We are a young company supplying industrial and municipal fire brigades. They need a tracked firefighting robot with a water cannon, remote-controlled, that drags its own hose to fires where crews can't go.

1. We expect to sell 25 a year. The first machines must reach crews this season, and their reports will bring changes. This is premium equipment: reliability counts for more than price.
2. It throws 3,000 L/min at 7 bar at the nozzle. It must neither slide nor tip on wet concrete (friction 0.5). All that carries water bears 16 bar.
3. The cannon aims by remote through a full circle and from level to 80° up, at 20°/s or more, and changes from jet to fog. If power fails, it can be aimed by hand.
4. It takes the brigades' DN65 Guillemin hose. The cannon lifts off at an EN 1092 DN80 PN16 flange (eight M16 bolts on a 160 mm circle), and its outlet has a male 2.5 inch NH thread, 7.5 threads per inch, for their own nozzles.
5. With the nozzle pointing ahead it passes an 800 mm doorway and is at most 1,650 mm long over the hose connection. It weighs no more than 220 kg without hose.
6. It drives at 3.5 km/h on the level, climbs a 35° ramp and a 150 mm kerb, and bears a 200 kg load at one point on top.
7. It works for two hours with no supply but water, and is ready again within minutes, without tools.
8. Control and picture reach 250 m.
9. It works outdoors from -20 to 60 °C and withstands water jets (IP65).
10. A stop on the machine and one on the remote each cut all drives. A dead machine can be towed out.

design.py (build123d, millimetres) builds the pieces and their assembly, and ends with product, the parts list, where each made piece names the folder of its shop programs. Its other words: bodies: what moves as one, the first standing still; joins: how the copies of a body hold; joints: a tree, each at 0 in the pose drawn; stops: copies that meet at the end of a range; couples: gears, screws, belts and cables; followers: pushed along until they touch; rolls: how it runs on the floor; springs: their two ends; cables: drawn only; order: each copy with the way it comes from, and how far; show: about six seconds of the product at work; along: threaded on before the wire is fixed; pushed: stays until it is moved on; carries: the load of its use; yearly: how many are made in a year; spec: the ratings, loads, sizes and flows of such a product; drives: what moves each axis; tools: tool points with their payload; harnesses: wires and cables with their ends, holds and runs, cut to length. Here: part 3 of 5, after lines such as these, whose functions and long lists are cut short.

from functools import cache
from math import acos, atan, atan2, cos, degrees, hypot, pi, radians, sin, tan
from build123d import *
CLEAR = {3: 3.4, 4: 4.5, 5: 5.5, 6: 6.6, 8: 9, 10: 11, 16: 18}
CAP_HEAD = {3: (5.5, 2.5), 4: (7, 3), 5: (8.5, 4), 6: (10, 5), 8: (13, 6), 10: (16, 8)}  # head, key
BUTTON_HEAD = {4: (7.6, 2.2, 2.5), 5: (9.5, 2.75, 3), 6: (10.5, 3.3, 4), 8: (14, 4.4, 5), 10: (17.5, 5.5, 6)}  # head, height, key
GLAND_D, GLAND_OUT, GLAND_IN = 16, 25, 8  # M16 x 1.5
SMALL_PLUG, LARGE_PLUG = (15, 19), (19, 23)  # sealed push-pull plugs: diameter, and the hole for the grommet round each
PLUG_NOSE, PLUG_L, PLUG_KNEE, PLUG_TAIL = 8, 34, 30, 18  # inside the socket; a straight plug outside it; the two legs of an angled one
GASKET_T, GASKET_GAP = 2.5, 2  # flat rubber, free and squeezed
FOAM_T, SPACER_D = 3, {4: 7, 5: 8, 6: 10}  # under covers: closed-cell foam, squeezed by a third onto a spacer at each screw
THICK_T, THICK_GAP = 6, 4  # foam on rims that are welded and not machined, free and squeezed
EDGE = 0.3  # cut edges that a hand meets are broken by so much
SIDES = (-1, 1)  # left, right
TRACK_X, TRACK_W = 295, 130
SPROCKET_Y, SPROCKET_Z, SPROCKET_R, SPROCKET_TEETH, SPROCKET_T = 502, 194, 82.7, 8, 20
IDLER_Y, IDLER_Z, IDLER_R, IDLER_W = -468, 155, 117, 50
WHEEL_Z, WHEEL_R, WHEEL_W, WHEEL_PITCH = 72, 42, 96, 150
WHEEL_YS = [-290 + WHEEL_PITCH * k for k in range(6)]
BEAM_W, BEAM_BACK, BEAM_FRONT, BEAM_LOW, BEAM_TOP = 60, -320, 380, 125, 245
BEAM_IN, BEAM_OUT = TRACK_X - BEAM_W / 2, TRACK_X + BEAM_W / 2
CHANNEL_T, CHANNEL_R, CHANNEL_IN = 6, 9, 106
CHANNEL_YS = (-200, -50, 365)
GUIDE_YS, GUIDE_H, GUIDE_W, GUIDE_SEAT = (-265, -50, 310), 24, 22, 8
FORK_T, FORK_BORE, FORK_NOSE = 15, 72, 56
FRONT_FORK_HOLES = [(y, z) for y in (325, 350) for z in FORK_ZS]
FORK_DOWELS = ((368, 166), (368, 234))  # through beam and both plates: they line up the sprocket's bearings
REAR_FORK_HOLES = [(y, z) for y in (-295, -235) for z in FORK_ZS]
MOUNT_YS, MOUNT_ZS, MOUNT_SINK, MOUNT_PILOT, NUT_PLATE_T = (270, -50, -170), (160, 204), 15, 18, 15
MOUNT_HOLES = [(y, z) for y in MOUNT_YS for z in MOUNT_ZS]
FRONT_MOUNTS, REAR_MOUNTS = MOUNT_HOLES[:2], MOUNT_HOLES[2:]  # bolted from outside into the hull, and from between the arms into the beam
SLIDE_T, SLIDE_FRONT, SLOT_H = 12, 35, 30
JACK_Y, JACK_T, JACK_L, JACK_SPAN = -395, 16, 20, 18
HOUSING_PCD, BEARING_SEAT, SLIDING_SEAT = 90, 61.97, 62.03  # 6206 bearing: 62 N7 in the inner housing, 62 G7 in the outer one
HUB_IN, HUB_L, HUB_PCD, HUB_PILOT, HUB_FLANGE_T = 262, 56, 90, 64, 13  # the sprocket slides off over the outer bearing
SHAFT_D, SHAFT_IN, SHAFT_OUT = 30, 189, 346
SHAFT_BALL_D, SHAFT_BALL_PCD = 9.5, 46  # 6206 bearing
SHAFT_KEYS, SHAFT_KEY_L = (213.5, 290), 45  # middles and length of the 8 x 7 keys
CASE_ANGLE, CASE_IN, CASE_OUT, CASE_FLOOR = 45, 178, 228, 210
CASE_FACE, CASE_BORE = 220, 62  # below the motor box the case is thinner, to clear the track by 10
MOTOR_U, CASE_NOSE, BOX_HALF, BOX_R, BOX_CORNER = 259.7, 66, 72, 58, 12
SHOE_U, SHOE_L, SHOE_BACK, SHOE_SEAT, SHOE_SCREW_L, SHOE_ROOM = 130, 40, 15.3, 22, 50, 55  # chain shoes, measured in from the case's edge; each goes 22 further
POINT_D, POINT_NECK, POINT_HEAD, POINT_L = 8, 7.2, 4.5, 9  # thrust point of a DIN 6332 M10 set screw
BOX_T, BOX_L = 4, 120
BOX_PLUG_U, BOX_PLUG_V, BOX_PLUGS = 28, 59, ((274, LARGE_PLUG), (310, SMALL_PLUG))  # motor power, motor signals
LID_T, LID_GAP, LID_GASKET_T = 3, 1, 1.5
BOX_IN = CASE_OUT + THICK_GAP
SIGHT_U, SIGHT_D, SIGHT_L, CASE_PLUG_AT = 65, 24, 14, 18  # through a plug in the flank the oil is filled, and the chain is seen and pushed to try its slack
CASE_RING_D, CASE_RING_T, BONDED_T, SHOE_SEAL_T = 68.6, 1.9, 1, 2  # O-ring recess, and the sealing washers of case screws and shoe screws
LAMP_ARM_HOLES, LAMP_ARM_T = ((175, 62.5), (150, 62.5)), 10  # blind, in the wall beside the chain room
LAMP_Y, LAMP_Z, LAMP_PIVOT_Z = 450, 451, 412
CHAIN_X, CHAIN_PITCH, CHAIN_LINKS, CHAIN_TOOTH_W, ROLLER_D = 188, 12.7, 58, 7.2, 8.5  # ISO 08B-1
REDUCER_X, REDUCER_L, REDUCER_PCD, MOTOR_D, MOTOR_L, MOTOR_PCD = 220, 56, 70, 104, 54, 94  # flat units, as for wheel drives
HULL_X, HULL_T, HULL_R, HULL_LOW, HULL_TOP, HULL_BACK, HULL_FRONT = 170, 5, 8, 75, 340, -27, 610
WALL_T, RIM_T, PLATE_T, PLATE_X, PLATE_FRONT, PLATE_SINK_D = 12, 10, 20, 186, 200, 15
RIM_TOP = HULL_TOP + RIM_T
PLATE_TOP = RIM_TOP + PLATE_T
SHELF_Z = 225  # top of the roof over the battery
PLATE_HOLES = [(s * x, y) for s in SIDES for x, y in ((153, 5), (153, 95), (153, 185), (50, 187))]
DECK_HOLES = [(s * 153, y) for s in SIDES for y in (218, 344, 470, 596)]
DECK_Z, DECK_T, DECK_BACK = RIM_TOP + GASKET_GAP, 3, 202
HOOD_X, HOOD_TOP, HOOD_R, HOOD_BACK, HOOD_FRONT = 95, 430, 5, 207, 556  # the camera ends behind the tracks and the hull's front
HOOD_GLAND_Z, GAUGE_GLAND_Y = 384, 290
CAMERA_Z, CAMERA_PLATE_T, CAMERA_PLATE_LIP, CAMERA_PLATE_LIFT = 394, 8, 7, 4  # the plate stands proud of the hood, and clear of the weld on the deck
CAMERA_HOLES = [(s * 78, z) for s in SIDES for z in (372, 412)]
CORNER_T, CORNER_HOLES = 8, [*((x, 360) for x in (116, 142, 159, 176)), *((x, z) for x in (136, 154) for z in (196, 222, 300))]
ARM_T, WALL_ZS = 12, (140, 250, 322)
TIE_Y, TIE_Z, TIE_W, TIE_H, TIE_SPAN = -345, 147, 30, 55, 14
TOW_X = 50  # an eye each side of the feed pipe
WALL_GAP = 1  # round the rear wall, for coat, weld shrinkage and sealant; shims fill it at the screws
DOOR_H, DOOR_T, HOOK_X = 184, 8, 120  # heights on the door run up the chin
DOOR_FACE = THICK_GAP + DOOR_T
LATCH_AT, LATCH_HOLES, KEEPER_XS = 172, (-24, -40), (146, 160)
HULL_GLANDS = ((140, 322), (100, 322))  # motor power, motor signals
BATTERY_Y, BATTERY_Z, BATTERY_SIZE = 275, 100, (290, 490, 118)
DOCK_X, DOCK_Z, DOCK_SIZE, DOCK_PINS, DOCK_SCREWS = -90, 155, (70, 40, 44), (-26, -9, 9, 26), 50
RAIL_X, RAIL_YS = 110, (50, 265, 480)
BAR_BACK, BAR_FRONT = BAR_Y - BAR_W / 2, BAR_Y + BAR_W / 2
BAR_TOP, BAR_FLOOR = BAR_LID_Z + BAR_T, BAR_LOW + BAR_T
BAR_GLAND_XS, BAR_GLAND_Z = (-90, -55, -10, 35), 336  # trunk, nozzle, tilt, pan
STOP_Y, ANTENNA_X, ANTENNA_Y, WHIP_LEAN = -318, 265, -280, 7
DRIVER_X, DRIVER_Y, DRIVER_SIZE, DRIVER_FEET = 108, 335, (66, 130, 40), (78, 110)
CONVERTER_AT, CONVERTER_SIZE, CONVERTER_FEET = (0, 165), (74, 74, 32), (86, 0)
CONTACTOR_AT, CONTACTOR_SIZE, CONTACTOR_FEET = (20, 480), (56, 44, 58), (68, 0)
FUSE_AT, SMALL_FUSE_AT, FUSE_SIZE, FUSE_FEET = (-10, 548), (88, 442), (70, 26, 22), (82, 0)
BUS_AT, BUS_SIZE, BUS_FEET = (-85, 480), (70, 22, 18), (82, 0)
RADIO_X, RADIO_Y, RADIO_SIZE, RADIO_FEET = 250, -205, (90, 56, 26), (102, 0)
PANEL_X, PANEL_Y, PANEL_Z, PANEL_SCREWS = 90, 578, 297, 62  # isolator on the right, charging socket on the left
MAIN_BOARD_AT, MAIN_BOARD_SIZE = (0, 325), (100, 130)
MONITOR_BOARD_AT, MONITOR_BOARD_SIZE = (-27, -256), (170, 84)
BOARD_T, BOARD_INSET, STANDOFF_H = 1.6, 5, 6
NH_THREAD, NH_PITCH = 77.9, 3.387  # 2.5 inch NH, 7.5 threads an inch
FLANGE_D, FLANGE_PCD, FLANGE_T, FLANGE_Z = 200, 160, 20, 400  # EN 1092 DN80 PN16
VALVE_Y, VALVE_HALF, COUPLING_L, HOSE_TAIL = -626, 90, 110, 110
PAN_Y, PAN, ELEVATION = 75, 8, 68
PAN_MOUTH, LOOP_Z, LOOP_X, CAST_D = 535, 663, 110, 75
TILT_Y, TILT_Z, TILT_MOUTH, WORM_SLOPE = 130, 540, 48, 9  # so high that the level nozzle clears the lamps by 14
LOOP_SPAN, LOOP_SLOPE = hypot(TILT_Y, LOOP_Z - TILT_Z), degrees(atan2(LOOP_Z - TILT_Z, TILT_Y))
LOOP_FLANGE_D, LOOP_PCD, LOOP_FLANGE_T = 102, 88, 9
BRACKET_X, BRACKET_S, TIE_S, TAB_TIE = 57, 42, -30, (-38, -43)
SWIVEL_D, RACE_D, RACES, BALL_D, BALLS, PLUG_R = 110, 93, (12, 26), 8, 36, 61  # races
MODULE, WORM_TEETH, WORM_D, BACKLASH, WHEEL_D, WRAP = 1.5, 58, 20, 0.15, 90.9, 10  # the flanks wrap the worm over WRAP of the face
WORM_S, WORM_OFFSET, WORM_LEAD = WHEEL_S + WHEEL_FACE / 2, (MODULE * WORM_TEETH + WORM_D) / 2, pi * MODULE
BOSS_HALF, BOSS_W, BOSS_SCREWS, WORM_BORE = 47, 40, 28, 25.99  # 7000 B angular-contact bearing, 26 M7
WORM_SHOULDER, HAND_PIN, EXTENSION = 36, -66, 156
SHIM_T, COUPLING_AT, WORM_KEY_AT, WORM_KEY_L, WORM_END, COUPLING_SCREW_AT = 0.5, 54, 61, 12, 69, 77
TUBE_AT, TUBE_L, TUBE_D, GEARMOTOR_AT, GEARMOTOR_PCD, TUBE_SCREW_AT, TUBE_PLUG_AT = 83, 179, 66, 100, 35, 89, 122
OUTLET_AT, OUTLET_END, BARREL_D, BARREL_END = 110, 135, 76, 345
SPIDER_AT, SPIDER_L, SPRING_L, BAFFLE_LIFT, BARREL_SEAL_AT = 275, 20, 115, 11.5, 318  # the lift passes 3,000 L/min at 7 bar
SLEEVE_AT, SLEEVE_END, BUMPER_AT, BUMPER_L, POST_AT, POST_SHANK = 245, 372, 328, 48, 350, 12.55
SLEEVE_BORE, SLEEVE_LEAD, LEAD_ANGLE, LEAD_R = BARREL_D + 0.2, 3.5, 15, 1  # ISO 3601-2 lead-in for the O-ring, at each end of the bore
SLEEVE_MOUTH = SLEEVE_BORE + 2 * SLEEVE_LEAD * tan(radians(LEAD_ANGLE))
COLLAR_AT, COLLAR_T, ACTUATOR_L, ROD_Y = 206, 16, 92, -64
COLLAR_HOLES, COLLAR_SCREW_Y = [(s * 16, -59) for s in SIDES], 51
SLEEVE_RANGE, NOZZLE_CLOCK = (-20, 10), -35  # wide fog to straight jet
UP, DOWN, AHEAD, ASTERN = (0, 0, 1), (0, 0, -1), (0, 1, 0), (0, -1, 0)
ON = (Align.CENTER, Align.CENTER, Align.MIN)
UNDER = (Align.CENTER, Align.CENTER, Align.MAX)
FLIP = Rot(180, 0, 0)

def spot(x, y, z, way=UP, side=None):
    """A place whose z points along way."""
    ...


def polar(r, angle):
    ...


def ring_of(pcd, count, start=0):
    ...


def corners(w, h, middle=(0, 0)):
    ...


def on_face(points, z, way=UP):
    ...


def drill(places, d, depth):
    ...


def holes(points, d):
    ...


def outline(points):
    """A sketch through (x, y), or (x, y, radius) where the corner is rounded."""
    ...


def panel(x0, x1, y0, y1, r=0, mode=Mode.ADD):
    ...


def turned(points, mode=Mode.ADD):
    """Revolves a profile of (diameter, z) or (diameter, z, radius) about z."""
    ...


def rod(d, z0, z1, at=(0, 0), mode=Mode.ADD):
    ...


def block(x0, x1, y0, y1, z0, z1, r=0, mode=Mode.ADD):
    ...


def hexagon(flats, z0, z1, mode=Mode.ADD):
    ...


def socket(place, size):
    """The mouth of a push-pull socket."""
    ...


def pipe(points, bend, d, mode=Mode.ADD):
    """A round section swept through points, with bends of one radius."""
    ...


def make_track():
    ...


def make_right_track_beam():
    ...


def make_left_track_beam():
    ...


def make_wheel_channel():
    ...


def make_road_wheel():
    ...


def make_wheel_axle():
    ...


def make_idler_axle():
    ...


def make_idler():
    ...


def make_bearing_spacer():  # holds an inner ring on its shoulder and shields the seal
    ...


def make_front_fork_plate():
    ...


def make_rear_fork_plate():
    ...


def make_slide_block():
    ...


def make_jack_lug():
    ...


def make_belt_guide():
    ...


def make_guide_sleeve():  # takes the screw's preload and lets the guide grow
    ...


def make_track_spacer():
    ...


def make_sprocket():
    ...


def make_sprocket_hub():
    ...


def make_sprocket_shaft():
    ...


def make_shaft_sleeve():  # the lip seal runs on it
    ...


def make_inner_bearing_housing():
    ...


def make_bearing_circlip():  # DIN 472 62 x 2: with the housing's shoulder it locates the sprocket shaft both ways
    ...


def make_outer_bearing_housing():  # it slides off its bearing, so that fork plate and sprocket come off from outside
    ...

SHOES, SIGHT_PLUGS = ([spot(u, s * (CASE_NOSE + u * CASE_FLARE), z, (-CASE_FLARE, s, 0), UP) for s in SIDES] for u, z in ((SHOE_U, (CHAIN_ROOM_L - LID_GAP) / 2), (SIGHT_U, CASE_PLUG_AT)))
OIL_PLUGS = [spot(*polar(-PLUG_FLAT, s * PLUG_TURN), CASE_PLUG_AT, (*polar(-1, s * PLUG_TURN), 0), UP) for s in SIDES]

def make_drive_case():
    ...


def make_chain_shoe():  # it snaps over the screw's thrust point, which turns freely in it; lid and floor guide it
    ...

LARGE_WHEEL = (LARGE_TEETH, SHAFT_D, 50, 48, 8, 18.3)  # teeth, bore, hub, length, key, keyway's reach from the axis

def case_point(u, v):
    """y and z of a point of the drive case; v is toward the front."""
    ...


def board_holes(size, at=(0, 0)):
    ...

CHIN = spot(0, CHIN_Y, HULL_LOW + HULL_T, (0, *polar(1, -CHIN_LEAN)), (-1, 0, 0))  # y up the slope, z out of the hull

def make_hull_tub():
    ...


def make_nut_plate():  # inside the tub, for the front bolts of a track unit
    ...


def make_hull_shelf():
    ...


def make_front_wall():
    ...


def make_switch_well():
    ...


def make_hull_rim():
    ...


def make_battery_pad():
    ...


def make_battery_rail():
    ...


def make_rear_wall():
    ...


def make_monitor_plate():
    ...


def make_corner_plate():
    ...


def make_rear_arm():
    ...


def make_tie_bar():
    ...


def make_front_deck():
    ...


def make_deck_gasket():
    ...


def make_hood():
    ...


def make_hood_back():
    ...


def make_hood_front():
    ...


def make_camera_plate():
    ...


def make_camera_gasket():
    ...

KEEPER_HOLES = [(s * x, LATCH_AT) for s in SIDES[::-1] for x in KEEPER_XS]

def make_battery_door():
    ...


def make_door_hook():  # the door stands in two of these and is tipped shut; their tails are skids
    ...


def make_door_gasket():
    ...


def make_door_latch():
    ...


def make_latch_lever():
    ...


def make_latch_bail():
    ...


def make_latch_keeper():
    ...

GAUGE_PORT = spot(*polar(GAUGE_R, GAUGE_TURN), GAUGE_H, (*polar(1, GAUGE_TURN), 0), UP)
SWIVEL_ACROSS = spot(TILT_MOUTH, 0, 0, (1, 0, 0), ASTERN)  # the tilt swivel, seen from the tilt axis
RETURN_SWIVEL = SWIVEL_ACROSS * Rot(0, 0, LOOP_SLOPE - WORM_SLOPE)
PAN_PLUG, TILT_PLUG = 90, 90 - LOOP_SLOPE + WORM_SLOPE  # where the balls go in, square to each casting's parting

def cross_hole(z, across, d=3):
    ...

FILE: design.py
def make_worm_coupling():
    with BuildPart() as coupling:
        turned([(11, 0), (17, 0), (18, 0.5), (18, 29.5), (17, 30), (11, 30), (10.05, 29.5), (10.05, 0.5)])
        block(-1.5, 1.5, 0, 6.4, 0, 30, mode=Mode.SUBTRACT)
        drill([spot(0, -9, COUPLING_SCREW_AT - COUPLING_AT, ASTERN)], 4, 6)
    return coupling.part


def make_motor_tube():
    with BuildPart() as tube:
        turned([(59.6, 0), (TUBE_D, 0), (TUBE_D, TUBE_L), (58, TUBE_L), (58, 2)])
        cross_hole(TUBE_SCREW_AT - TUBE_AT, TUBE_D, CLEAR[4])
        drill([spot(0, -TUBE_D / 2, TUBE_PLUG_AT - TUBE_AT, ASTERN)], SMALL_PLUG[1], 10)
    return tube.part


def make_tube_cap():
    with BuildPart() as cap:
        turned([(0, -6), (56.8, -6), (57.8, -5.5), (57.8, 0), (TUBE_D, 0), (TUBE_D, 10, 8), (0, 10)])
    return cap.part


GEARMOTOR_SOCKET = spot(0, -25, TUBE_PLUG_AT - GEARMOTOR_AT, ASTERN, UP)  # no higher than the motor, so the tube slides over it


def make_gearmotor():  # gearhead, motor and encoder
    with BuildPart() as motor:
        turned([(10.06, -3), (24.95, -3), (24.95, 0), (42, 0), (42, 46), (52, 46), (52, 134), (40, 134), (40, 150), (0, 150), (0, 20.1), (20.2, 20.1), (20.2, 11.9), (10.06, 11.9)])
        drill(on_face(ring_of(GEARMOTOR_PCD, 4, 45), 0, DOWN), 4, 9)
        block(-8, 8, -25, -15, 12, 47)
        socket(GEARMOTOR_SOCKET, SMALL_PLUG)
    return motor.part


def make_gearmotor_shaft():
    with BuildPart() as shaft:
        rod(10, -30, 12)
        rod(20, 12, 20)
        block(-1.5, 1.5, 3, 6.2, -29, -14)
    return shaft.part


def make_handwheel():
    """z = 0 at the cross pin; the dish opens toward -z."""
    with BuildPart() as wheel:
        with BuildSketch(Plane.XY.offset(-20)) as rim:
            Circle(32)
            with PolarLocations(26, 8):
                Circle(10)
            fillet([v for v in rim.vertices() if abs(hypot(v.X, v.Y) - 32) < 0.01], 3)
        extrude(amount=13)
        fillet(wheel.edges().filter_by(Plane.XY), 2)
        turned([(0, -8), (36, -8), (22, -3), (22, 7), (0, 7)])
        turned([(0, -20), (40, -20), (32, -14), (0, -14)], Mode.SUBTRACT)
        rod(10.2, -20, 7, mode=Mode.SUBTRACT)
        cross_hole(0, 22)
        drill([spot(0, 27, -20, DOWN)], 4.2, 13)
    return wheel.part


def make_crank_handle():
    """Fold-away handle, folded across its wheel."""
    with BuildPart() as handle:
        rod(5, -11, 0)
        block(-7, 7, -7, 7, 0, 16, 2)
        with Locations(spot(0, -6, 8.5, ASTERN)):
            Cylinder(6.5, 52, align=ON)
        fillet(handle.edges().sort_by(Axis.Y)[0], 3)
    return handle.part


def make_extension_shaft():
    """z = 0 at the pin through the worm."""
    with BuildPart() as shaft:
        turned([(0, -EXTENSION - 12), (9, -EXTENSION - 12), (10, -EXTENSION - 11.5), (10, 7 - EXTENSION), (12, 7 - EXTENSION), (12, -24), (16, -19), (16, 6.5), (15, 7), (10.1, 7), (10.1, -13), (0, -13)])
        cross_hole(0, 16)
        cross_hole(-EXTENSION, 10)
    return shaft.part


STEADY_T, STEADY_ANGLES = 5, (157.5, 202.5)  # it shares two screws of the loop flange
LOOP_SCREWS = [polar(LOOP_PCD / 2, 22.5 + 45 * k) for k in range(8) if 22.5 + 45 * k not in STEADY_ANGLES]


def make_shaft_steady():
    """Carries the extension shaft behind its handwheel; x runs along the shaft, z = 0 on the loop flange's back"""
    y = TILT_Y * sin(radians(WORM_SLOPE)) - (LOOP_Z - TILT_Z) * cos(radians(WORM_SLOPE)) + WORM_OFFSET
    z = TILT_MOUTH + WORM_S - LOOP_X + LOOP_FLANGE_T
    with BuildPart() as steady:
        with BuildSketch():
            add(outline([(-65, y - 9.5, 2), (-53, y - 9.5, 2), (-53, y + 11, 6.5), (-26, -30, 2), (-32, 19), (-52, 19, 6), (-65, -25, 20)]))
            holes([(0, 0)], CAST_D + 2)
            holes([polar(LOOP_PCD / 2, a + WORM_SLOPE) for a in STEADY_ANGLES], CLEAR[6])
        extrude(amount=-STEADY_T)
        block(-65, -53, y - 9.5, y + 9.5, z - 9.5, 0, 2)
        drill([spot(-53, y, z, (1, 0, 0))], 12.3, 12)
    return steady.part


def eye_bolt(d, shank, collar, eye, wire):
    """DIN 580"""
    with BuildPart() as bolt:
        turned([(0, -shank), (d, -shank), (d, 0), (collar, 0), (collar - 2, 0.75 * wire), (0, 0.75 * wire)])
        with Locations(spot(0, 0, eye / 2 + wire + 0.5, AHEAD)):
            Torus((eye + wire) / 2, wire / 2)
    return bolt.part


def make_lifting_eye():  # lifts the monitor off the carrier, not the whole machine
    return eye_bolt(6, 13, 20, 20, 8)


def make_towing_eye():
    return eye_bolt(12, 20.5, 30, 30, 12)


# ================================================================ nozzle
def barrel_blank():
    groove = [(BARREL_D, BARREL_SEAL_AT - 1.7), (72.2, BARREL_SEAL_AT - 1.7), (72.2, BARREL_SEAL_AT + 1.7), (BARREL_D, BARREL_SEAL_AT + 1.7)]
    seat, ledge = OUTLET_END + GASKET_GAP, SPIDER_AT + SPIDER_L
    with BuildPart() as blank:  # 2.5 inch NH female thread at the inlet
        turned([(NH_THREAD, OUTLET_AT), (88, OUTLET_AT), (90, OUTLET_AT + 1), (90, 152), (79, 160), (79, COLLAR_AT), (BARREL_D, COLLAR_AT), *groove, (BARREL_D, BARREL_END - 2), (74, BARREL_END), (62, BARREL_END),
                (54, BARREL_END - 4), (54, BARREL_END - 10), (64, BARREL_END - 28), (64, ledge), (68, ledge), (68, seat), (79, seat), (79, seat - 6), (NH_THREAD, seat - 6)])
    return blank.part


FLUTES, FLUTE_R, FLUTE_PCD = 8, 9, 104  # spanner flutes round the inlet nut


def make_nozzle_barrel():
    with BuildPart() as barrel:
        add(barrel_blank())
        drill(on_face(ring_of(FLUTE_PCD, FLUTES), OUTLET_AT, DOWN), 2 * FLUTE_R, 50)
    return barrel.part


def make_spider():  # carries the baffle's stem
    with BuildPart() as spider:
        with BuildSketch() as plan:
            Circle(18)
            with PolarLocations(20, 3):
                Rectangle(40, 5)
            fillet([v for v in plan.vertices() if abs(hypot(v.X, v.Y) - 18) < 0.01], 5.5)
            Circle(33.9, mode=Mode.INTERSECT)
            holes([(0, 0)], 12)
        extrude(amount=SPIDER_L)
    return spider.part


# The spring gives 16 N/mm, 535 N seated and 720 N open. The flow over the 45 degree seat draws the baffle shut,
# so it lifts at 2.3 bar, passes 1,500 L/min at 4.6 and reaches its stop at 5.9
SPRING_WIRE, SPRING_D, SPRING_FREE, SPRING_COILS = 5.5, 40, 148, 12
CUP_AT = SPIDER_AT - SPRING_L - 4
STEM_END = CUP_AT - (SPRING_FREE - SPRING_L) - 12  # the nut runs full on before it meets the free spring


def make_baffle():
    tail, face = STEM_END, BARREL_END + 7
    with BuildPart() as baffle:  # M10 on its tail
        turned([(0, tail), (8.4, tail), (10, tail + 0.8), (10, CUP_AT + 8), (11.92, CUP_AT + 9), (11.92, BARREL_END - 18), (52, BARREL_END - 5), (62, BARREL_END), (62, face - 1), (60, face), (0, face)])
        drill(on_face(ring_of(36, 2, 90), face), 4, 20)  # for a pin spanner; they also drain the lowered nozzle
    return baffle.part


def make_spring_cup():  # its sleeve guides the spring and stops the baffle's lift
    top = 4 + SPRING_L - BAFFLE_LIFT
    with BuildPart() as cup:
        turned([(12.2, 0), (SPRING_D - 6, 0), (SPRING_D, 3), (SPRING_D, 4), (27, 4), (27, top - 1), (25, top), (12.2, top)])
    return cup.part


def make_baffle_spring():  # the room that the coil takes
    with BuildPart() as spring:
        rod(SPRING_D, 0, SPRING_L)
        rod(SPRING_D - 2 * SPRING_WIRE, 0, SPRING_L, mode=Mode.SUBTRACT)
    return spring.part


def make_pattern_sleeve():
    ledge, band, collar = SLEEVE_END - 10, SLEEVE_AT + 40, BUMPER_AT - 4
    grips = [(d, z + dz) for z in (BUMPER_AT + 4, BUMPER_AT + 11) for d, dz in ((94, 0), (91, 0), (91, 4), (94, 4))]  # the stretched bumper sinks into these
    with BuildPart() as sleeve:
        turned([(SLEEVE_MOUTH, SLEEVE_AT, EDGE), (92, SLEEVE_AT), (96, SLEEVE_AT + 2), (96, band, EDGE), (88, band), (88, collar), (98, collar, EDGE), (98, BUMPER_AT), (94, BUMPER_AT), *grips,
                (94, SLEEVE_END - 1), (92, SLEEVE_END), (88, SLEEVE_END), (88, ledge), (SLEEVE_MOUTH, ledge, EDGE), (SLEEVE_BORE, ledge - SLEEVE_LEAD, LEAD_R), (SLEEVE_BORE, SLEEVE_AT + SLEEVE_LEAD, LEAD_R)])
        drill([spot(0, -47, POST_AT, ASTERN)], POST_SHANK - 0.05, 12)
    return sleeve.part


def make_tooth_ring():  # its step lies under the bumper's lip, and its foot leaves no ledge in the flow
    with BuildPart() as ring:
        turned([(SLEEVE_MOUTH + 2 * EDGE, 0), (87.8, 0), (87.8, 10), (85, 10), (85, 14), (83, 14), (BARREL_D + 0.8, 10), (BARREL_D + 0.8, SLEEVE_LEAD)])
        with Locations((0, 0, 6)), PolarLocations(41, 30):
            Box(10, 3.5, 8, align=ON, mode=Mode.SUBTRACT)
    return ring.part


BUMPER_SIDE = [(106, 0), (105.5, 13), (104.5, 14), (104, 24), (103, 25), (102.5, 35), (101, 36), (100.5, BUMPER_L, 3)]  # three steps


def post_slot():  # with 4 degrees of draft
    deep = POST_AT - BUMPER_AT + 8
    with BuildPart() as slot:
        with BuildSketch():
            with Locations((0, -50)):
                Rectangle(15 + 2 * deep * tan(radians(4)), 24)
        extrude(amount=deep, taper=4)
    return slot.part


def make_nozzle_bumper():
    slot = post_slot()
    with BuildPart() as bumper:
        turned([(92, 0), *BUMPER_SIDE, (85.6, BUMPER_L), (85.6, SLEEVE_END - BUMPER_AT), (92, SLEEVE_END - BUMPER_AT)])
        drill(on_face(ring_of(110, 12, 15), BUMPER_L), 12, BUMPER_L - 8)  # grip flutes
        add(slot, mode=Mode.SUBTRACT)
    return bumper.part


def make_rod_post():
    top = -ROD_Y - 47 + 8
    with BuildPart() as post:  # pressed in with its hole in line with the rod
        turned([(0, -8.5), (POST_SHANK - 1, -8.5), (POST_SHANK, -8), (POST_SHANK, 0), (14, 0), (14, top - 1), (12, top), (0, top)])
        cross_hole(top - 8, 14, CLEAR[5])
    return post.part


def make_actuator_collar():
    with BuildPart() as collar:
        with BuildSketch() as plan:
            Circle(44)
            panel(-25, 25, -67, -20, 5)
            panel(-13, 13, 30, COLLAR_SCREW_Y + 7, 3)
            fillet([v for v in plan.vertices() if abs(hypot(v.X, v.Y) - 44) < 0.01 and abs(v.Y) > 1], 6)
            holes([(0, 0)], BARREL_D + 0.04)
            holes(COLLAR_HOLES, CLEAR[5])
            panel(-2.25, 2.25, 30, 60, mode=Mode.SUBTRACT)
        extrude(amount=COLLAR_T)
        drill([spot(13, COLLAR_SCREW_Y, COLLAR_T / 2, (1, 0, 0))], CLEAR[5], 13)
        drill([spot(-13, COLLAR_SCREW_Y, COLLAR_T / 2, (-1, 0, 0))], 5, 13)
    return collar.part


ACTUATOR_SOCKET = spot(0, -79, 0, DOWN)


def make_sleeve_actuator():
    with BuildPart() as actuator:
        block(-26, 26, -90, -52.5, 0, ACTUATOR_L, 7)
        rod(16.2, 40 + SLEEVE_RANGE[0], 48 + SLEEVE_RANGE[1], (0, ROD_Y), Mode.SUBTRACT)
        rod(10.1, 50, ACTUATOR_L, (0, ROD_Y), Mode.SUBTRACT)
        drill(on_face(COLLAR_HOLES, 0, DOWN), 5, 12)
        socket(ACTUATOR_SOCKET, SMALL_PLUG)
        block(-17, 17, -90, -89.5, 10, ACTUATOR_L - 10, mode=Mode.SUBTRACT)  # sunk field of the rating plate
    return actuator.part


ROD_END = POST_AT - 7 - COLLAR_AT - COLLAR_T


def make_actuator_rod():
    with BuildPart() as part:
        rod(16, 40, 48)
        rod(10, 48, ROD_END)
        drill([spot(0, 0, ROD_END)], 5, 14)
    return part.part


# ================================================================ electrics
SOCKET_XS, PEG_Y = [x - MONITOR_BOARD_AT[0] for x in BAR_GLAND_XS], 37.4  # each socket is in line with its gland


def bare_board(size, pegs=()):
    with BuildPart() as board:
        with BuildSketch():
            Rectangle(*size)
            holes(board_holes(size), 3.2)
            for x in pegs:
                holes([(x, PEG_Y)], 3)
        extrude(amount=BOARD_T)
    return board.part


def make_main_board():
    return bare_board(MAIN_BOARD_SIZE)


def make_monitor_board():
    return bare_board(MONITOR_BOARD_SIZE, [*(SOCKET_XS[0] + s * 3.86 for s in SIDES), *SOCKET_XS[1:]])


def boxed_unit(size, feet, studs=(), fins=0, stud_y=0, sockets=()):
    """A bought unit on a foot plate, with M6 studs or fins on top and sockets (x, end, width) in its ends"""
    w, l, h = size
    with BuildPart() as unit:
        block(-w / 2, w / 2, -l / 2, l / 2, 0, h, 3)
        block(-feet[0] / 2 - 5, feet[0] / 2 + 5, -l / 2, l / 2, 0, 3, 3)
        drill(on_face(corners(*feet), 3), CLEAR[4], 3)
        for x in studs:
            rod(6, h, h + 12, (x, stud_y))
        for x, end, width in sockets:
            with Locations((x, end * l / 2, h / 2)):
                Box(width, 2 * SOCKET_L, 11)
        if fins:
            with Locations((0, -30 if studs else 0, h)), GridLocations(8, 0, fins, 1):
                Box(4, l, 6, align=UNDER, mode=Mode.SUBTRACT)
    return unit.part


CONTACTOR_STUDS, FUSE_STUDS, BUS_STUDS, ISOLATOR_STUDS = (-15, 15), (-24, 24), (-27, -9, 9, 27), (-12, 12)
DRIVER_STUDS, DRIVER_STUD_Y, SOCKET_L = (-18, 18), 50, 3  # minus, plus
DRIVER_SOCKETS, RADIO_SOCKETS = [(0, -1, 26), (-24, -1, 15), (24, -1, 15), (0, 1, 10)], [(-28, -1, 13), (28, -1, 13)]


def make_traction_driver():
    return boxed_unit(DRIVER_SIZE, DRIVER_FEET, DRIVER_STUDS, 7, DRIVER_STUD_Y, DRIVER_SOCKETS)


def make_converter():
    return boxed_unit(CONVERTER_SIZE, CONVERTER_FEET, fins=8)


def make_contactor():
    return boxed_unit(CONTACTOR_SIZE, CONTACTOR_FEET, CONTACTOR_STUDS)


def make_fuse():
    return boxed_unit(FUSE_SIZE, FUSE_FEET, FUSE_STUDS)


def make_minus_bus():
    return boxed_unit(BUS_SIZE, BUS_FEET, BUS_STUDS)


def make_radio_receiver():
    return boxed_unit(RADIO_SIZE, RADIO_FEET, sockets=RADIO_SOCKETS)


def make_video_transmitter():
    return boxed_unit(RADIO_SIZE, RADIO_FEET, fins=9, sockets=RADIO_SOCKETS)


def make_battery():
    w, l, h = BATTERY_SIZE
    with BuildPart() as battery:
        block(-w / 2, w / 2, -l / 2, l / 2, 0, h, 6)
        for s in SIDES:  # skids
            block(s * RAIL_X - 10, s * RAIL_X + 10, -l / 2, l / 2, -6, 0, 7)
        drill([spot(DOCK_X + x, -l / 2, DOCK_Z - BATTERY_Z, ASTERN) for x in DOCK_PINS], 8.1, 22)  # sockets
        block(-50, 70, l / 2 - 10, l / 2 + 40, 62, 76, 8)  # handle
        block(-38, 58, l / 2, l / 2 + 28, 62, 76, 4, Mode.SUBTRACT)
    return battery.part


def make_battery_dock():  # two contacts between two guide pins, floating in the housing
    w, h, l = DOCK_SIZE
    with BuildPart() as dock:
        block(-w / 2, w / 2, -h / 2, h / 2, 0, l, 4)
        for x in DOCK_PINS:
            rod(8, l, l + 20, (x, 0))
        with Locations(*[spot(x, h / 2, l / 2, AHEAD) for x in ISOLATOR_STUDS]):
            Cylinder(3, 12, align=ON)
        drill(on_face(corners(DOCK_SCREWS, 0), 0, DOWN), 5, 10)
    return dock.part


def panel_unit():
    """Flange, body and studs of the isolator and the charging socket."""
    block(-38, 38, -27, 27, 0, 6, 10)
    rod(45, -36, 0)
    for x in ISOLATOR_STUDS:
        rod(6, -50, -36, (x, 0))
    drill(on_face(corners(PANEL_SCREWS, 0), 6), CLEAR[5], 6)


def make_isolator():
    with BuildPart() as switch:
        panel_unit()
        rod(40, 6, 14)
        block(-6, 6, -22, 22, 14, 28, 4)
    return switch.part


def make_charging_socket():  # with its cap on
    with BuildPart() as inlet:
        panel_unit()
        turned([(0, 6), (46, 6), (46, 24, 3), (0, 24)])
        drill(on_face(ring_of(50, 10), 24), 8, 14)
    return inlet.part


def make_stop_switch():
    with BuildPart() as switch:
        rod(30, 0, 10)
        rod(22, -28, 0)
        rod(12, 2, 10, mode=Mode.SUBTRACT)
    return switch.part


def make_stop_button():
    with BuildPart() as button:
        turned([(0, 6), (12, 6), (12, 15), (28, 16), (28, 30, 5), (0, 31)])
    return button.part


def make_stop_nut():
    with BuildPart() as part:
        hexagon(27, 0, 6)
        rod(22, 0, 6, mode=Mode.SUBTRACT)
    return part.part


def make_video_antenna():
    with BuildPart() as antenna:
        turned([(0, -10), (GLAND_D, -10), (GLAND_D, 0), (22, 0), (22, 14), (17, 16), (17, 28), (20, 30), (20, 66), (15, 70), (15, 91), (17, 91), (17, 100, 3), (0, 100)])
    return antenna.part


def make_whip_antenna():
    with BuildPart() as antenna:
        turned([(0, -10), (GLAND_D, -10), (GLAND_D, 0), (22, 0), (22, 10), (15, 14), (15, 34, 3), (0, 34)])
        with Locations(Pos(0, 0, 28) * Rot(0, WHIP_LEAN, 0)):
            Cone(4.5, 3, 62, align=ON)
            rod(9, 60, 70)
    return antenna.part


def make_camera():
    with BuildPart() as camera:
        turned([(0, -30), (20, -30), (20, -10), (24, -10), (24, 0), (40, 0), (40, 26), (44, 26), (44, 34, 1), (30, 34), (28, 30), (0, 30)])
    return camera.part


def make_camera_window():
    with BuildPart() as window:
        rod(28, 30, 32)
    return window.part


# ================================================================ standard parts
@cache
def cap_screw(d, length):
    head, key = CAP_HEAD[d]
    with BuildPart() as screw:
        rod(d, -length, 0)
        rod(head, 0, d)
        hexagon(key, 0.45 * d, d, Mode.SUBTRACT)
    return screw.part


@cache
def button_screw(d, length):
    head, high, key = BUTTON_HEAD[d]
    with BuildPart() as screw:
        turned([(0, -length), (d, -length), (d, 0), (head, 0), (head, 0.2 * high), (0.85 * head, 0.6 * high), (0.5 * head, high), (0, high)])
        hexagon(key, 0.4 * high, high, Mode.SUBTRACT)
    return screw.part


@cache
def set_screw(d, length):
    with BuildPart() as screw:
        rod(d, -length, 0)
        hexagon(d / 2, -3, 0, Mode.SUBTRACT)
    return screw.part


def make_shoe_screw():  # DIN 6332; its crowned end leads it into the shoe, and is drawn as a rounded edge
    tip, neck, shoulder = (z - SHOE_SCREW_L for z in (0, POINT_HEAD, POINT_L))
    with BuildPart() as screw:
        add(set_screw(10, -shoulder))
        turned([(0, tip), (POINT_D, tip, 1.5), (POINT_D, neck), (POINT_NECK, neck), (POINT_NECK, shoulder), (0, shoulder)])
    return screw.part


def hexagon_screw(d, length, flats, high):
    with BuildPart() as bolt:
        rod(d, -length, 0)
        hexagon(flats, 0, high)
    return bolt.part


def make_rail_screw():
    with BuildPart() as screw:
        turned([(0, -16), (4.2, -16), (4.2, 0), (8, 0), (8, 3, 1.5), (0, 3)])
    return screw.part


@cache
def nut(d, flats, high):
    with BuildPart() as part:
        hexagon(flats, 0, high)
        rod(d, 0, high, mode=Mode.SUBTRACT)
    return part.part


@cache
def ring(bore, outside, width):
    """A washer, a lip seal or one ring of a bearing."""
    with BuildPart() as part:
        rod(outside, 0, width)
        rod(bore, 0, width, mode=Mode.SUBTRACT)
    return part.part


def gasket_spacer(screw, thick):
    return ring(screw + 0.3, SPACER_D[screw], thick)


def make_shaft_bearing_inner():  # 6206-2RS, with its row of balls as one ring
    with BuildPart() as part:
        turned([(SHAFT_D, 0), (40, 0), (40, 16), (SHAFT_D, 16)])
        with Locations((0, 0, 8)):
            Torus(SHAFT_BALL_PCD / 2, SHAFT_BALL_D / 2)
    return part.part


def make_shaft_bearing_outer():  # 6206-2RS with its sunk seals and its deep groove
    with BuildPart() as part:
        turned([(40.1, 0.6), (53, 0.6), (53, 0), (62, 0), (62, 16), (53, 16), (53, 15.4), (40.1, 15.4)])
        with Locations((0, 0, 8)):
            Torus(SHAFT_BALL_PCD / 2, SHAFT_BALL_D / 2 + 0.05, mode=Mode.SUBTRACT)
    return part.part


@cache
def o_ring(bore, cord):
    with BuildPart() as part:
        Torus((bore + cord) / 2, cord / 2)
    return part.part


def make_swivel_ball():
    with BuildPart() as ball:
        Sphere(BALL_D / 2)
    return ball.part


@cache
def key(width, high, length):
    with BuildPart() as part:
        with BuildSketch():
            SlotOverall(length, width)
        extrude(amount=high)
    return part.part


@cache
def spring_pin(length):
    with BuildPart() as pin:
        Cylinder(1.52, length)
    return pin.part


@cache
def gland(cable):
    """M16 cable gland, drawn shut on its cable."""
    with BuildPart() as part:
        turned([(0, -GLAND_IN), (GLAND_D, -GLAND_IN), (GLAND_D, 5.5), (21, 5.5), (21, GLAND_OUT - 6), (15, GLAND_OUT), (0, GLAND_OUT)])
        hexagon(19, 0, 3.5)
        rod(cable + 0.2, -GLAND_IN, GLAND_OUT, mode=Mode.SUBTRACT)
    return part.part

def make_monitor_plug():
    d = SMALL_PLUG[0]
    with BuildPart() as part:
        turned([(0, -PLUG_NOSE), (d - 3, -PLUG_NOSE), (d - 3, 0), (d, 0), (d, PLUG_L - 6), (d - 4, PLUG_L), (0, PLUG_L)])
    return part.part


BACK_SHELL = Pos(0, 0, PLUG_KNEE) * Rot(-CASE_ANGLE, 0, 0) * Pos(0, 0, PLUG_TAIL)


def angled_plug(d):  # its back shell leads the cable off level, clear of the track
    with BuildPart() as part:
        pipe([(0, 0, 0), (0, 0, PLUG_KNEE), BACK_SHELL.position], d, d)
        rod(d - 3, -PLUG_NOSE, 0)
    return part.part


def make_tube_grommet():
    """As it lies in the wall of the motor tube, whose axis is z."""
    d, hole = SMALL_PLUG
    with BuildPart() as part:
        with Locations(spot(0, 0, 0, ASTERN)):
            Cylinder(hole / 2 + 2, TUBE_D, align=ON)
        turned([(58, -20), (TUBE_D, -20), (TUBE_D, 20), (58, 20)], Mode.SUBTRACT)
        with Locations(spot(0, 0, 0, ASTERN)):
            Cylinder(hole / 2, TUBE_D, align=ON)
            Cylinder(d / 2 - 0.3, TUBE_D, align=ON, mode=Mode.SUBTRACT)
        turned([(55, -20), (TUBE_D + 3, -20), (TUBE_D + 3, 20), (55, 20)], Mode.INTERSECT)
    return part.part


def make_grease_nipple():  # DIN 71412 A, M6
    with BuildPart() as part:
        turned([(0, -5.5), (6, -5.5), (6, 3), (4.5, 4), (4.5, 6), (6.5, 7.5), (4.5, 10), (0, 10)])
        hexagon(7, 0, 3)
    return part.part


@cache
def screw_plug(d, length, collar):
    """DIN 908, with its sealing ring."""
    with BuildPart() as part:
        turned([(0, -length), (d, -length), (d, 0), (d + 5, 0), (d + 5, collar), (0, collar)])
        hexagon(d / 2, -3, collar, Mode.SUBTRACT)
    return part.part


@cache
def dowel(d, length):
    with BuildPart() as pin:
        turned([(0, 0), (d - 0.6, 0), (d, 1), (d, length - 1), (d - 0.6, length), (0, length)])
    return pin.part


def make_breather():
    with BuildPart() as part:
        rod(GLAND_D, -GLAND_IN, 0)
        hexagon(19, 0, 7)
    return part.part


@cache
def grommet(bore, hole, wall, lip=1):
    rim = hole + 2 * lip
    with BuildPart() as part:
        turned([(bore, -2), (rim, -2), (rim, 0), (hole, 0), (hole, wall), (rim, wall), (rim, wall + 2), (bore, wall + 2)])
    return part.part


def make_standoff():
    with BuildPart() as part:
        hexagon(5.5, 0, STANDOFF_H)
        rod(3, -4, 0)
        drill([spot(0, 0, STANDOFF_H)], 3, 5.2)
    return part.part


# ================================================================ places
def outward(s, x, y=0, z=0, way=1):
    """On side s, with its z pointing out of the robot (way=-1: into it)."""
    return spot(s * x, y, z, (s * way, 0, 0), AHEAD)


def flat(s, x, t, y=0, z=0):
    """A plate drawn in side view, from x to x + t off the centre line."""
    return spot(x if s > 0 else -x - t, y, z, (1, 0, 0), AHEAD)


def facing(y, x=0, z=0, way=-1):
    """A piece drawn as seen from behind (way=1: from ahead)."""
    return spot(x, y, z, (0, way, 0), (-way, 0, 0))


def in_case(s, x, u=0, v=0, way=1):
    return spot(s * x, *case_point(u, v), (s * way, 0, 0), (0, *polar(1, 180 - CASE_ANGLE)))


def on_shaft(s, x):
    return in_case(s, x) * Rot(0, 0, 180)


def astride(reach, points):
    """On both faces of both track units: left before right, inner before outer."""
    return [outward(s, TRACK_X + k * reach, y, z, k) for s in SIDES for k in SIDES for y, z in points]


FORK_FACE = BEAM_W / 2 + FORK_T
WHEELS, IDLER, SPROCKET = [(y, WHEEL_Z) for y in WHEEL_YS], (IDLER_Y, IDLER_Z), (SPROCKET_Y, SPROCKET_Z)
MOTOR_X, LID_X, BOX_END = REDUCER_X + REDUCER_L, CASE_IN - LID_GAP - LID_T, BOX_IN + BOX_L
LAMP_X = CASE_FACE + LAMP_ARM_T + 6
SQUEEZE, FOAM_SQUEEZE, LID_SQUEEZE = (GASKET_T - GASKET_GAP) / 2, (FOAM_T - GASKET_GAP) / 2, (LID_GASKET_T - LID_GAP) / 2
THICK_SQUEEZE, COUPLING_Y = (THICK_T - THICK_GAP) / 2, VALVE_Y - VALVE_HALF
HOSE_Y = COUPLING_Y - COUPLING_L - HOSE_TAIL
BOARDS = ((MAIN_BOARD_SIZE, MAIN_BOARD_AT, SHELF_Z), (MONITOR_BOARD_SIZE, MONITOR_BOARD_AT, BAR_FLOOR))
POWER_D, SIGNAL_D, MONITOR_D, LAMP_D, GAUGE_D = 10, 6.8, 6.7, 5, 4.6  # cables

BASE_SPIGOT = Pos(0, PAN_Y, PAN_MOUTH)
TURRET = Pos(0, PAN_Y, 0) * Rot(0, 0, PAN)
PAN_SWIVEL = TURRET * Pos(0, 0, PAN_MOUTH)
LOOP = TURRET * Pos(0, TILT_Y, TILT_Z) * Rot(-LOOP_SLOPE, 0, 0)
NOZZLE = TURRET * Pos(0, TILT_Y, TILT_Z) * Rot(ELEVATION - 90, 0, 0)
SWIVELS, SPIGOTS, PLUGS = (PAN_SWIVEL, LOOP * RETURN_SWIVEL), (BASE_SPIGOT, NOZZLE * SWIVEL_ACROSS), (PAN_PLUG, TILT_PLUG)
DRIVES = [swivel * spot(0, -WORM_OFFSET, WORM_S, (way, 0, 0), AHEAD) for swivel, way in zip(SWIVELS, (1, -1))]  # z toward the motor
WORMS = [drive * Rot(0, 0, WORM_TEETH * turn % 360) for drive, turn in zip(DRIVES, (PAN, ELEVATION - 90 + WORM_SLOPE))]
WORM_CAPS = [drive * Pos(0, 0, -BOSS_HALF) * FLIP for drive in DRIVES]
HANDWHEELS = [worm * Pos(0, 0, HAND_PIN - more) for worm, more in zip(WORMS, (0, EXTENSION))]
TUBE_PLUGS = [drive * Pos(0, 0, GEARMOTOR_AT) * GEARMOTOR_SOCKET for drive in DRIVES]
BRACKET = PAN_SWIVEL * spot(BRACKET_X, 0, 0, (1, 0, 0), AHEAD)
TAB = Pos(0, PAN_Y, FLANGE_Z + FLANGE_T) * Pos(*polar(FLANGE_PCD / 2, -67.5)) * Rot(0, 0, 20)
HEAD = NOZZLE * Rot(0, 0, NOZZLE_CLOCK)
ACTUATOR = HEAD * Pos(0, 0, COLLAR_AT + COLLAR_T)
CAMERA_FACE = HOOD_FRONT + LID_GAP + CAMERA_PLATE_T
CAMERA = facing(CAMERA_FACE, 0, CAMERA_Z, 1)
CHARGING_SOCKET, ISOLATOR = (facing(PANEL_Y, s * PANEL_X, PANEL_Z, 1) for s in SIDES)
DOCK = facing(HULL_BACK + WALL_T, DOCK_X, DOCK_Z, 1)
GAUGE, GAUGE_GLAND = Pos(0, PAN_Y, PLATE_TOP) * GAUGE_PORT, outward(1, HOOD_X, GAUGE_GLAND_Y, HOOD_GLAND_Z)
LATCHES = [CHIN * spot(-s * HULL_X, LATCH_AT, 0, (-s, 0, 0), UP) for s in SIDES]
CASES = [in_case(s, CASE_IN) for s in SIDES]
BAR_GLANDS = [facing(BAR_FRONT, x, BAR_GLAND_Z, 1) for x in BAR_GLAND_XS]
WALL_GLAND = facing(HULL_BACK, BAR_GLAND_XS[0], BAR_GLAND_Z)
HOOD_GLANDS = [outward(s, HOOD_X, LAMP_Y + 10, HOOD_GLAND_Z) for s in SIDES]


def motor_plug(s, k, v=BOX_PLUG_V):
    """Behind the motor box, for the power (k = 0) or the signal cable."""
    return spot(s * BOX_PLUGS[k][0], *case_point(MOTOR_U + BOX_PLUG_U, -v), (0, *polar(-1, 90 - CASE_ANGLE)), (1, 0, 0))


def motor_gland(s, k):
    return outward(s, HULL_X, *HULL_GLANDS[k])


def each(piece, places):
    return [place * piece for place in places]


if __name__ == "__main__":
    assembly = Compound(children=[
        Location() * make_hull_tub(),  # Hull tub
        Pos(0, 0, SHELF_Z - HULL_T) * make_hull_shelf(),  # Hull shelf
        Location() * make_front_wall(),  # Front wall
        *each(make_switch_well(), [CHARGING_SOCKET, ISOLATOR]),  # Switch well
        Pos(0, 0, HULL_TOP) * make_hull_rim(),  # Hull rim
        *each(make_nut_plate(), [flat(s, HULL_X - HULL_T - NUT_PLATE_T, NUT_PLATE_T) for s in SIDES]),  # Nut plate
        *each(make_door_hook(), [flat(s, HOOK_X, WALL_T) for s in SIDES]),  # Door hook
        Location() * make_battery_pad(),  # Battery pad
        *each(make_battery_rail(), [Pos(s * RAIL_X, 0, HULL_LOW + HULL_T) for s in SIDES]),  # Battery rail
        facing(HULL_BACK + WALL_T) * make_rear_wall(),  # Rear wall
        *each(ring(6.1, 12, WALL_GAP), [outward(s, HULL_X - HULL_T - WALL_GAP, HULL_BACK + WALL_T / 2, z) for s in SIDES for z in WALL_ZS]),  # Wall shim
        Pos(0, 0, RIM_TOP) * make_monitor_plate(),  # Monitor plate
        *each(make_corner_plate(), [facing(HULL_BACK - CORNER_T, way=1), facing(HULL_BACK)]),  # Corner plate
        *each(make_rear_arm(), [flat(s, HULL_X, ARM_T) for s in SIDES]),  # Rear arm
        Pos(0, TIE_Y, TIE_Z) * make_tie_bar(),  # Tie bar
        *each(make_towing_eye(), [Pos(s * TOW_X, TIE_Y, TIE_Z + TIE_H / 2) * Rot(0, 0, 90) for s in SIDES]),  # Towing eye
        Pos(0, 0, DECK_Z) * make_front_deck(),  # Front deck
        Pos(0, 0, RIM_TOP - FOAM_SQUEEZE) * make_deck_gasket(),  # Deck gasket
        *each(gasket_spacer(6, GASKET_GAP), on_face(DECK_HOLES, RIM_TOP)),  # Deck spacer
        Location() * make_hood(),  # Hood
        facing(HOOD_BACK + BOX_T) * make_hood_back(),  # Hood back
        facing(HOOD_FRONT) * make_hood_front(),  # Hood front
        facing(HOOD_FRONT + LID_GAP + LID_SQUEEZE) * make_camera_gasket(),  # Camera gasket
        *each(gasket_spacer(5, LID_GAP), [facing(HOOD_FRONT, x, z, 1) for x, z in CAMERA_HOLES]),  # Camera spacer
        facing(CAMERA_FACE) * make_camera_plate(),  # Camera plate
        CAMERA * make_camera(),  # Camera
        CAMERA * make_camera_window(),  # Camera window
        CHIN * Pos(0, 0, THICK_GAP) * make_battery_door(),  # Battery door
        CHIN * Pos(0, 0, -THICK_SQUEEZE) * make_door_gasket(),  # Door gasket
        *each(make_door_latch(), LATCHES),  # Door latch
        *each(make_latch_lever(), LATCHES),  # Latch lever
        *each(make_latch_bail(), LATCHES),  # Latch bail
        *each(make_latch_keeper(), LATCHES),  # Latch keeper
        *each(button_screw(4, 8), [p * Pos(x, 0, 2) for p in LATCHES for x in LATCH_HOLES]),  # Latch screw
        *each(button_screw(4, 8), [CHIN * p for p in on_face(KEEPER_HOLES, DOOR_FACE + 2)]),  # Keeper screw
        *each(button_screw(5, 16), [facing(CAMERA_FACE, x, z, 1) for x, z in CAMERA_HOLES]),  # Camera screw
        *each(button_screw(6, 16), on_face(DECK_HOLES, DECK_Z + DECK_T)),  # Deck screw
        *each(make_rail_screw(), on_face([(s * RAIL_X, y) for s in SIDES for y in RAIL_YS], HULL_LOW, DOWN)),  # Rail screw
        *each(cap_screw(8, 20), on_face(PLATE_HOLES, PLATE_TOP - 9)),  # Plate screw
        *each(button_screw(6, 20), [facing(HULL_BACK - CORNER_T, s * x, z) for s in SIDES for x, z in CORNER_HOLES]),  # Corner screw
        *each(button_screw(6, 30), [outward(s, HULL_X + ARM_T, HULL_BACK + WALL_T / 2, z) for s in SIDES for z in WALL_ZS]),  # Wall screw
        *each(button_screw(8, 30), [outward(s, HULL_X + ARM_T, TIE_Y, TIE_Z + k * TIE_SPAN) for s in SIDES for k in SIDES]),  # Tie screw

        *each(make_track(), [flat(s, TRACK_X, 0) for s in SIDES]),  # Track
        flat(-1, TRACK_X, 0) * make_left_track_beam(),  # Left track beam
        flat(1, TRACK_X, 0) * make_right_track_beam(),  # Right track beam
        *each(make_track_spacer(), [outward(s, BEAM_IN, y, z, -1) for s in SIDES for y, z in MOUNT_HOLES]),  # Track spacer
        *each(cap_screw(10, 160), [outward(s, BEAM_OUT - MOUNT_SINK, y, z) for s in SIDES for y, z in FRONT_MOUNTS]),  # Front mount bolt
        *each(cap_screw(10, 120), [outward(s, HULL_X, y, z, -1) for s in SIDES for y, z in REAR_MOUNTS]),  # Mount bolt
        *each(make_wheel_channel(), [flat(s, TRACK_X, 0) for s in SIDES]),  # Wheel channel
        *each(button_screw(10, 20), on_face([(s * TRACK_X, y) for s in SIDES for y in CHANNEL_YS], BEAM_LOW - CHANNEL_T, DOWN)),  # Channel screw with thread lock
        *each(make_belt_guide(), [flat(s, TRACK_X, 0, 0, BEAM_TOP) for s in SIDES]),  # Belt guide
        *each(make_guide_sleeve(), on_face([(s * TRACK_X, y) for s in SIDES for y in GUIDE_YS], BEAM_TOP)),  # Guide sleeve
        *each(button_screw(6, 20), on_face([(s * TRACK_X, y) for s in SIDES for y in GUIDE_YS], BEAM_TOP + GUIDE_SEAT + 2)),  # Guide screw
        *each(make_road_wheel(), [outward(s, TRACK_X, *p) for s in SIDES for p in WHEELS]),  # Road wheel
        *each(make_wheel_axle(), [outward(s, TRACK_X, *p) for s in SIDES for p in WHEELS]),  # Wheel axle
        *each(ring(20, 28.6, 14), astride(WHEEL_W / 2 - 14, WHEELS)),  # Wheel bearing inner
        *each(ring(28.8, 47, 14), astride(WHEEL_W / 2 - 14, WHEELS)),  # Wheel bearing outer
        *each(button_screw(10, 20), astride(CHANNEL_IN / 2 + CHANNEL_T, WHEELS)),  # Axle screw with thread lock
        *each(make_front_fork_plate(), [flat(s, x, FORK_T) for s in SIDES for x in (BEAM_IN - FORK_T, BEAM_OUT)]),  # Front fork plate
        *each(make_rear_fork_plate(), [flat(s, x, FORK_T) for s in SIDES for x in (BEAM_IN - FORK_T, BEAM_OUT)]),  # Rear fork plate
        *each(button_screw(8, 30), astride(FORK_FACE, FRONT_FORK_HOLES + REAR_FORK_HOLES)),  # Fork screw
        *each(dowel(8, 80), [outward(s, TRACK_X - 40, y, z) for s in SIDES for y, z in FORK_DOWELS]),  # Fork dowel
        *each(make_idler(), [outward(s, TRACK_X, *IDLER) for s in SIDES]),  # Idler
        *each(make_idler_axle(), [outward(s, TRACK_X, *IDLER) for s in SIDES]),  # Idler axle
        *each(ring(20, 28.6, 14), astride(IDLER_W / 2 - 14, [IDLER])),  # Idler bearing inner
        *each(ring(28.8, 47, 14), astride(IDLER_W / 2 - 14, [IDLER])),  # Idler bearing outer
        *each(make_bearing_spacer(), astride(WHEEL_W / 2, WHEELS) + astride(IDLER_W / 2, [IDLER])),  # Bearing spacer
        *each(make_slide_block(), astride(FORK_FACE, [IDLER])),  # Slide block
        *each(button_screw(10, 30), astride(FORK_FACE + SLIDE_T, [IDLER])),  # Idler screw
        *each(make_jack_lug(), astride(FORK_FACE, [(JACK_Y, IDLER_Z)])),  # Jack lug
        *each(button_screw(6, 20), astride(FORK_FACE + JACK_T - 6, corners(0, 2 * JACK_SPAN, (JACK_Y, IDLER_Z)))),  # Lug screw
        *each(hexagon_screw(8, 70, 13, 5.3), [facing(IDLER_Y + SLIDE_FRONT, s * (TRACK_X + k * (FORK_FACE + JACK_T / 2)), IDLER_Z, 1) * Pos(0, 0, 70) * Rot(0, 0, 30) for s in SIDES for k in SIDES]),  # Jack screw
        *each(nut(8, 13, 6.8), [facing(JACK_Y + JACK_L / 2, s * (TRACK_X + k * (FORK_FACE + JACK_T / 2)), IDLER_Z, 1) * Rot(0, 0, 30) for s in SIDES for k in SIDES]),  # Jack nut

        *each(make_sprocket(), [outward(s, TRACK_X - SPROCKET_T / 2, *SPROCKET) for s in SIDES]),  # Sprocket
        *each(make_sprocket_hub(), [on_shaft(s, HUB_IN) for s in SIDES]),  # Sprocket hub
        *each(button_screw(10, 30), [outward(s, TRACK_X + SPROCKET_T / 2, *SPROCKET) * Pos(*p) for s in SIDES for p in ring_of(HUB_PCD, 4)]),  # Sprocket screw
        *each(make_sprocket_shaft(), [on_shaft(s, SHAFT_IN) for s in SIDES]),  # Sprocket shaft
        *each(key(8, 7, SHAFT_KEY_L), [on_shaft(s, SHAFT_KEYS[0]) * spot(11, 0, 0, (1, 0, 0), UP) for s in SIDES]),  # Chain wheel key
        *each(key(8, 7, SHAFT_KEY_L), [on_shaft(s, SHAFT_KEYS[1]) * spot(11, 0, 0, (1, 0, 0), UP) for s in SIDES]),  # Hub key
        *each(make_shaft_sleeve(), [on_shaft(s, CHAIN_X + LARGE_WHEEL[3]) for s in SIDES]),  # Shaft sleeve
        *each(make_inner_bearing_housing(), [outward(s, CASE_FACE, *SPROCKET) for s in SIDES]),  # Inner bearing housing
        *each(make_outer_bearing_housing(), [outward(s, BEAM_OUT + FORK_T, *SPROCKET) for s in SIDES]),  # Outer bearing housing
        *each(button_screw(8, 20), [outward(s, BEAM_OUT + FORK_T + 8, *SPROCKET) * Pos(*p) for s in SIDES for p in ring_of(HOUSING_PCD, 4)]),  # Housing screw
        *each(make_shaft_bearing_inner(), [on_shaft(s, x - 16) for s in SIDES for x in (HUB_IN, SHAFT_OUT)]),  # Shaft bearing inner
        *each(make_shaft_bearing_outer(), [on_shaft(s, x - 16) for s in SIDES for x in (HUB_IN, SHAFT_OUT)]),  # Shaft bearing outer
        *each(make_bearing_circlip(), [outward(s, HUB_IN, *SPROCKET) for s in SIDES]),  # Bearing circlip
        *each(ring(38, 52, 7), [on_shaft(s, HUB_IN - 25) for s in SIDES]),  # Shaft seal
        *each(make_drive_case(), CASES),  # Drive case
        *each(make_chain_shoe(), [case * p * Pos(0, 0, -SHOE_BACK) for case in CASES for p in SHOES]),  # Chain shoe
        *each(make_shoe_screw(), [case * p * Pos(0, 0, SHOE_SCREW_L - SHOE_SEAT) for case in CASES for p in SHOES]),  # Shoe screw
        *each(ring(10.2, 18, SHOE_SEAL_T), [case * p for case in CASES for p in SHOES]),  # Shoe screw washer
        *each(nut(10, 16, 5), [case * p * Pos(0, 0, SHOE_SEAL_T) for case in CASES for p in SHOES]),  # Shoe nut
        *each(screw_plug(GLAND_D, GLAND_IN, 3), [case * p for case in CASES for p in OIL_PLUGS]),  # Oil plug
        *each(screw_plug(SIGHT_D, SIGHT_L, 4), [case * p for case in CASES for p in SIGHT_PLUGS]),  # Inspection plug
        *each(o_ring(CASE_BORE, 2.5), [in_case(s, CASE_FACE - CASE_RING_T / 2) for s in SIDES]),  # Case O-ring
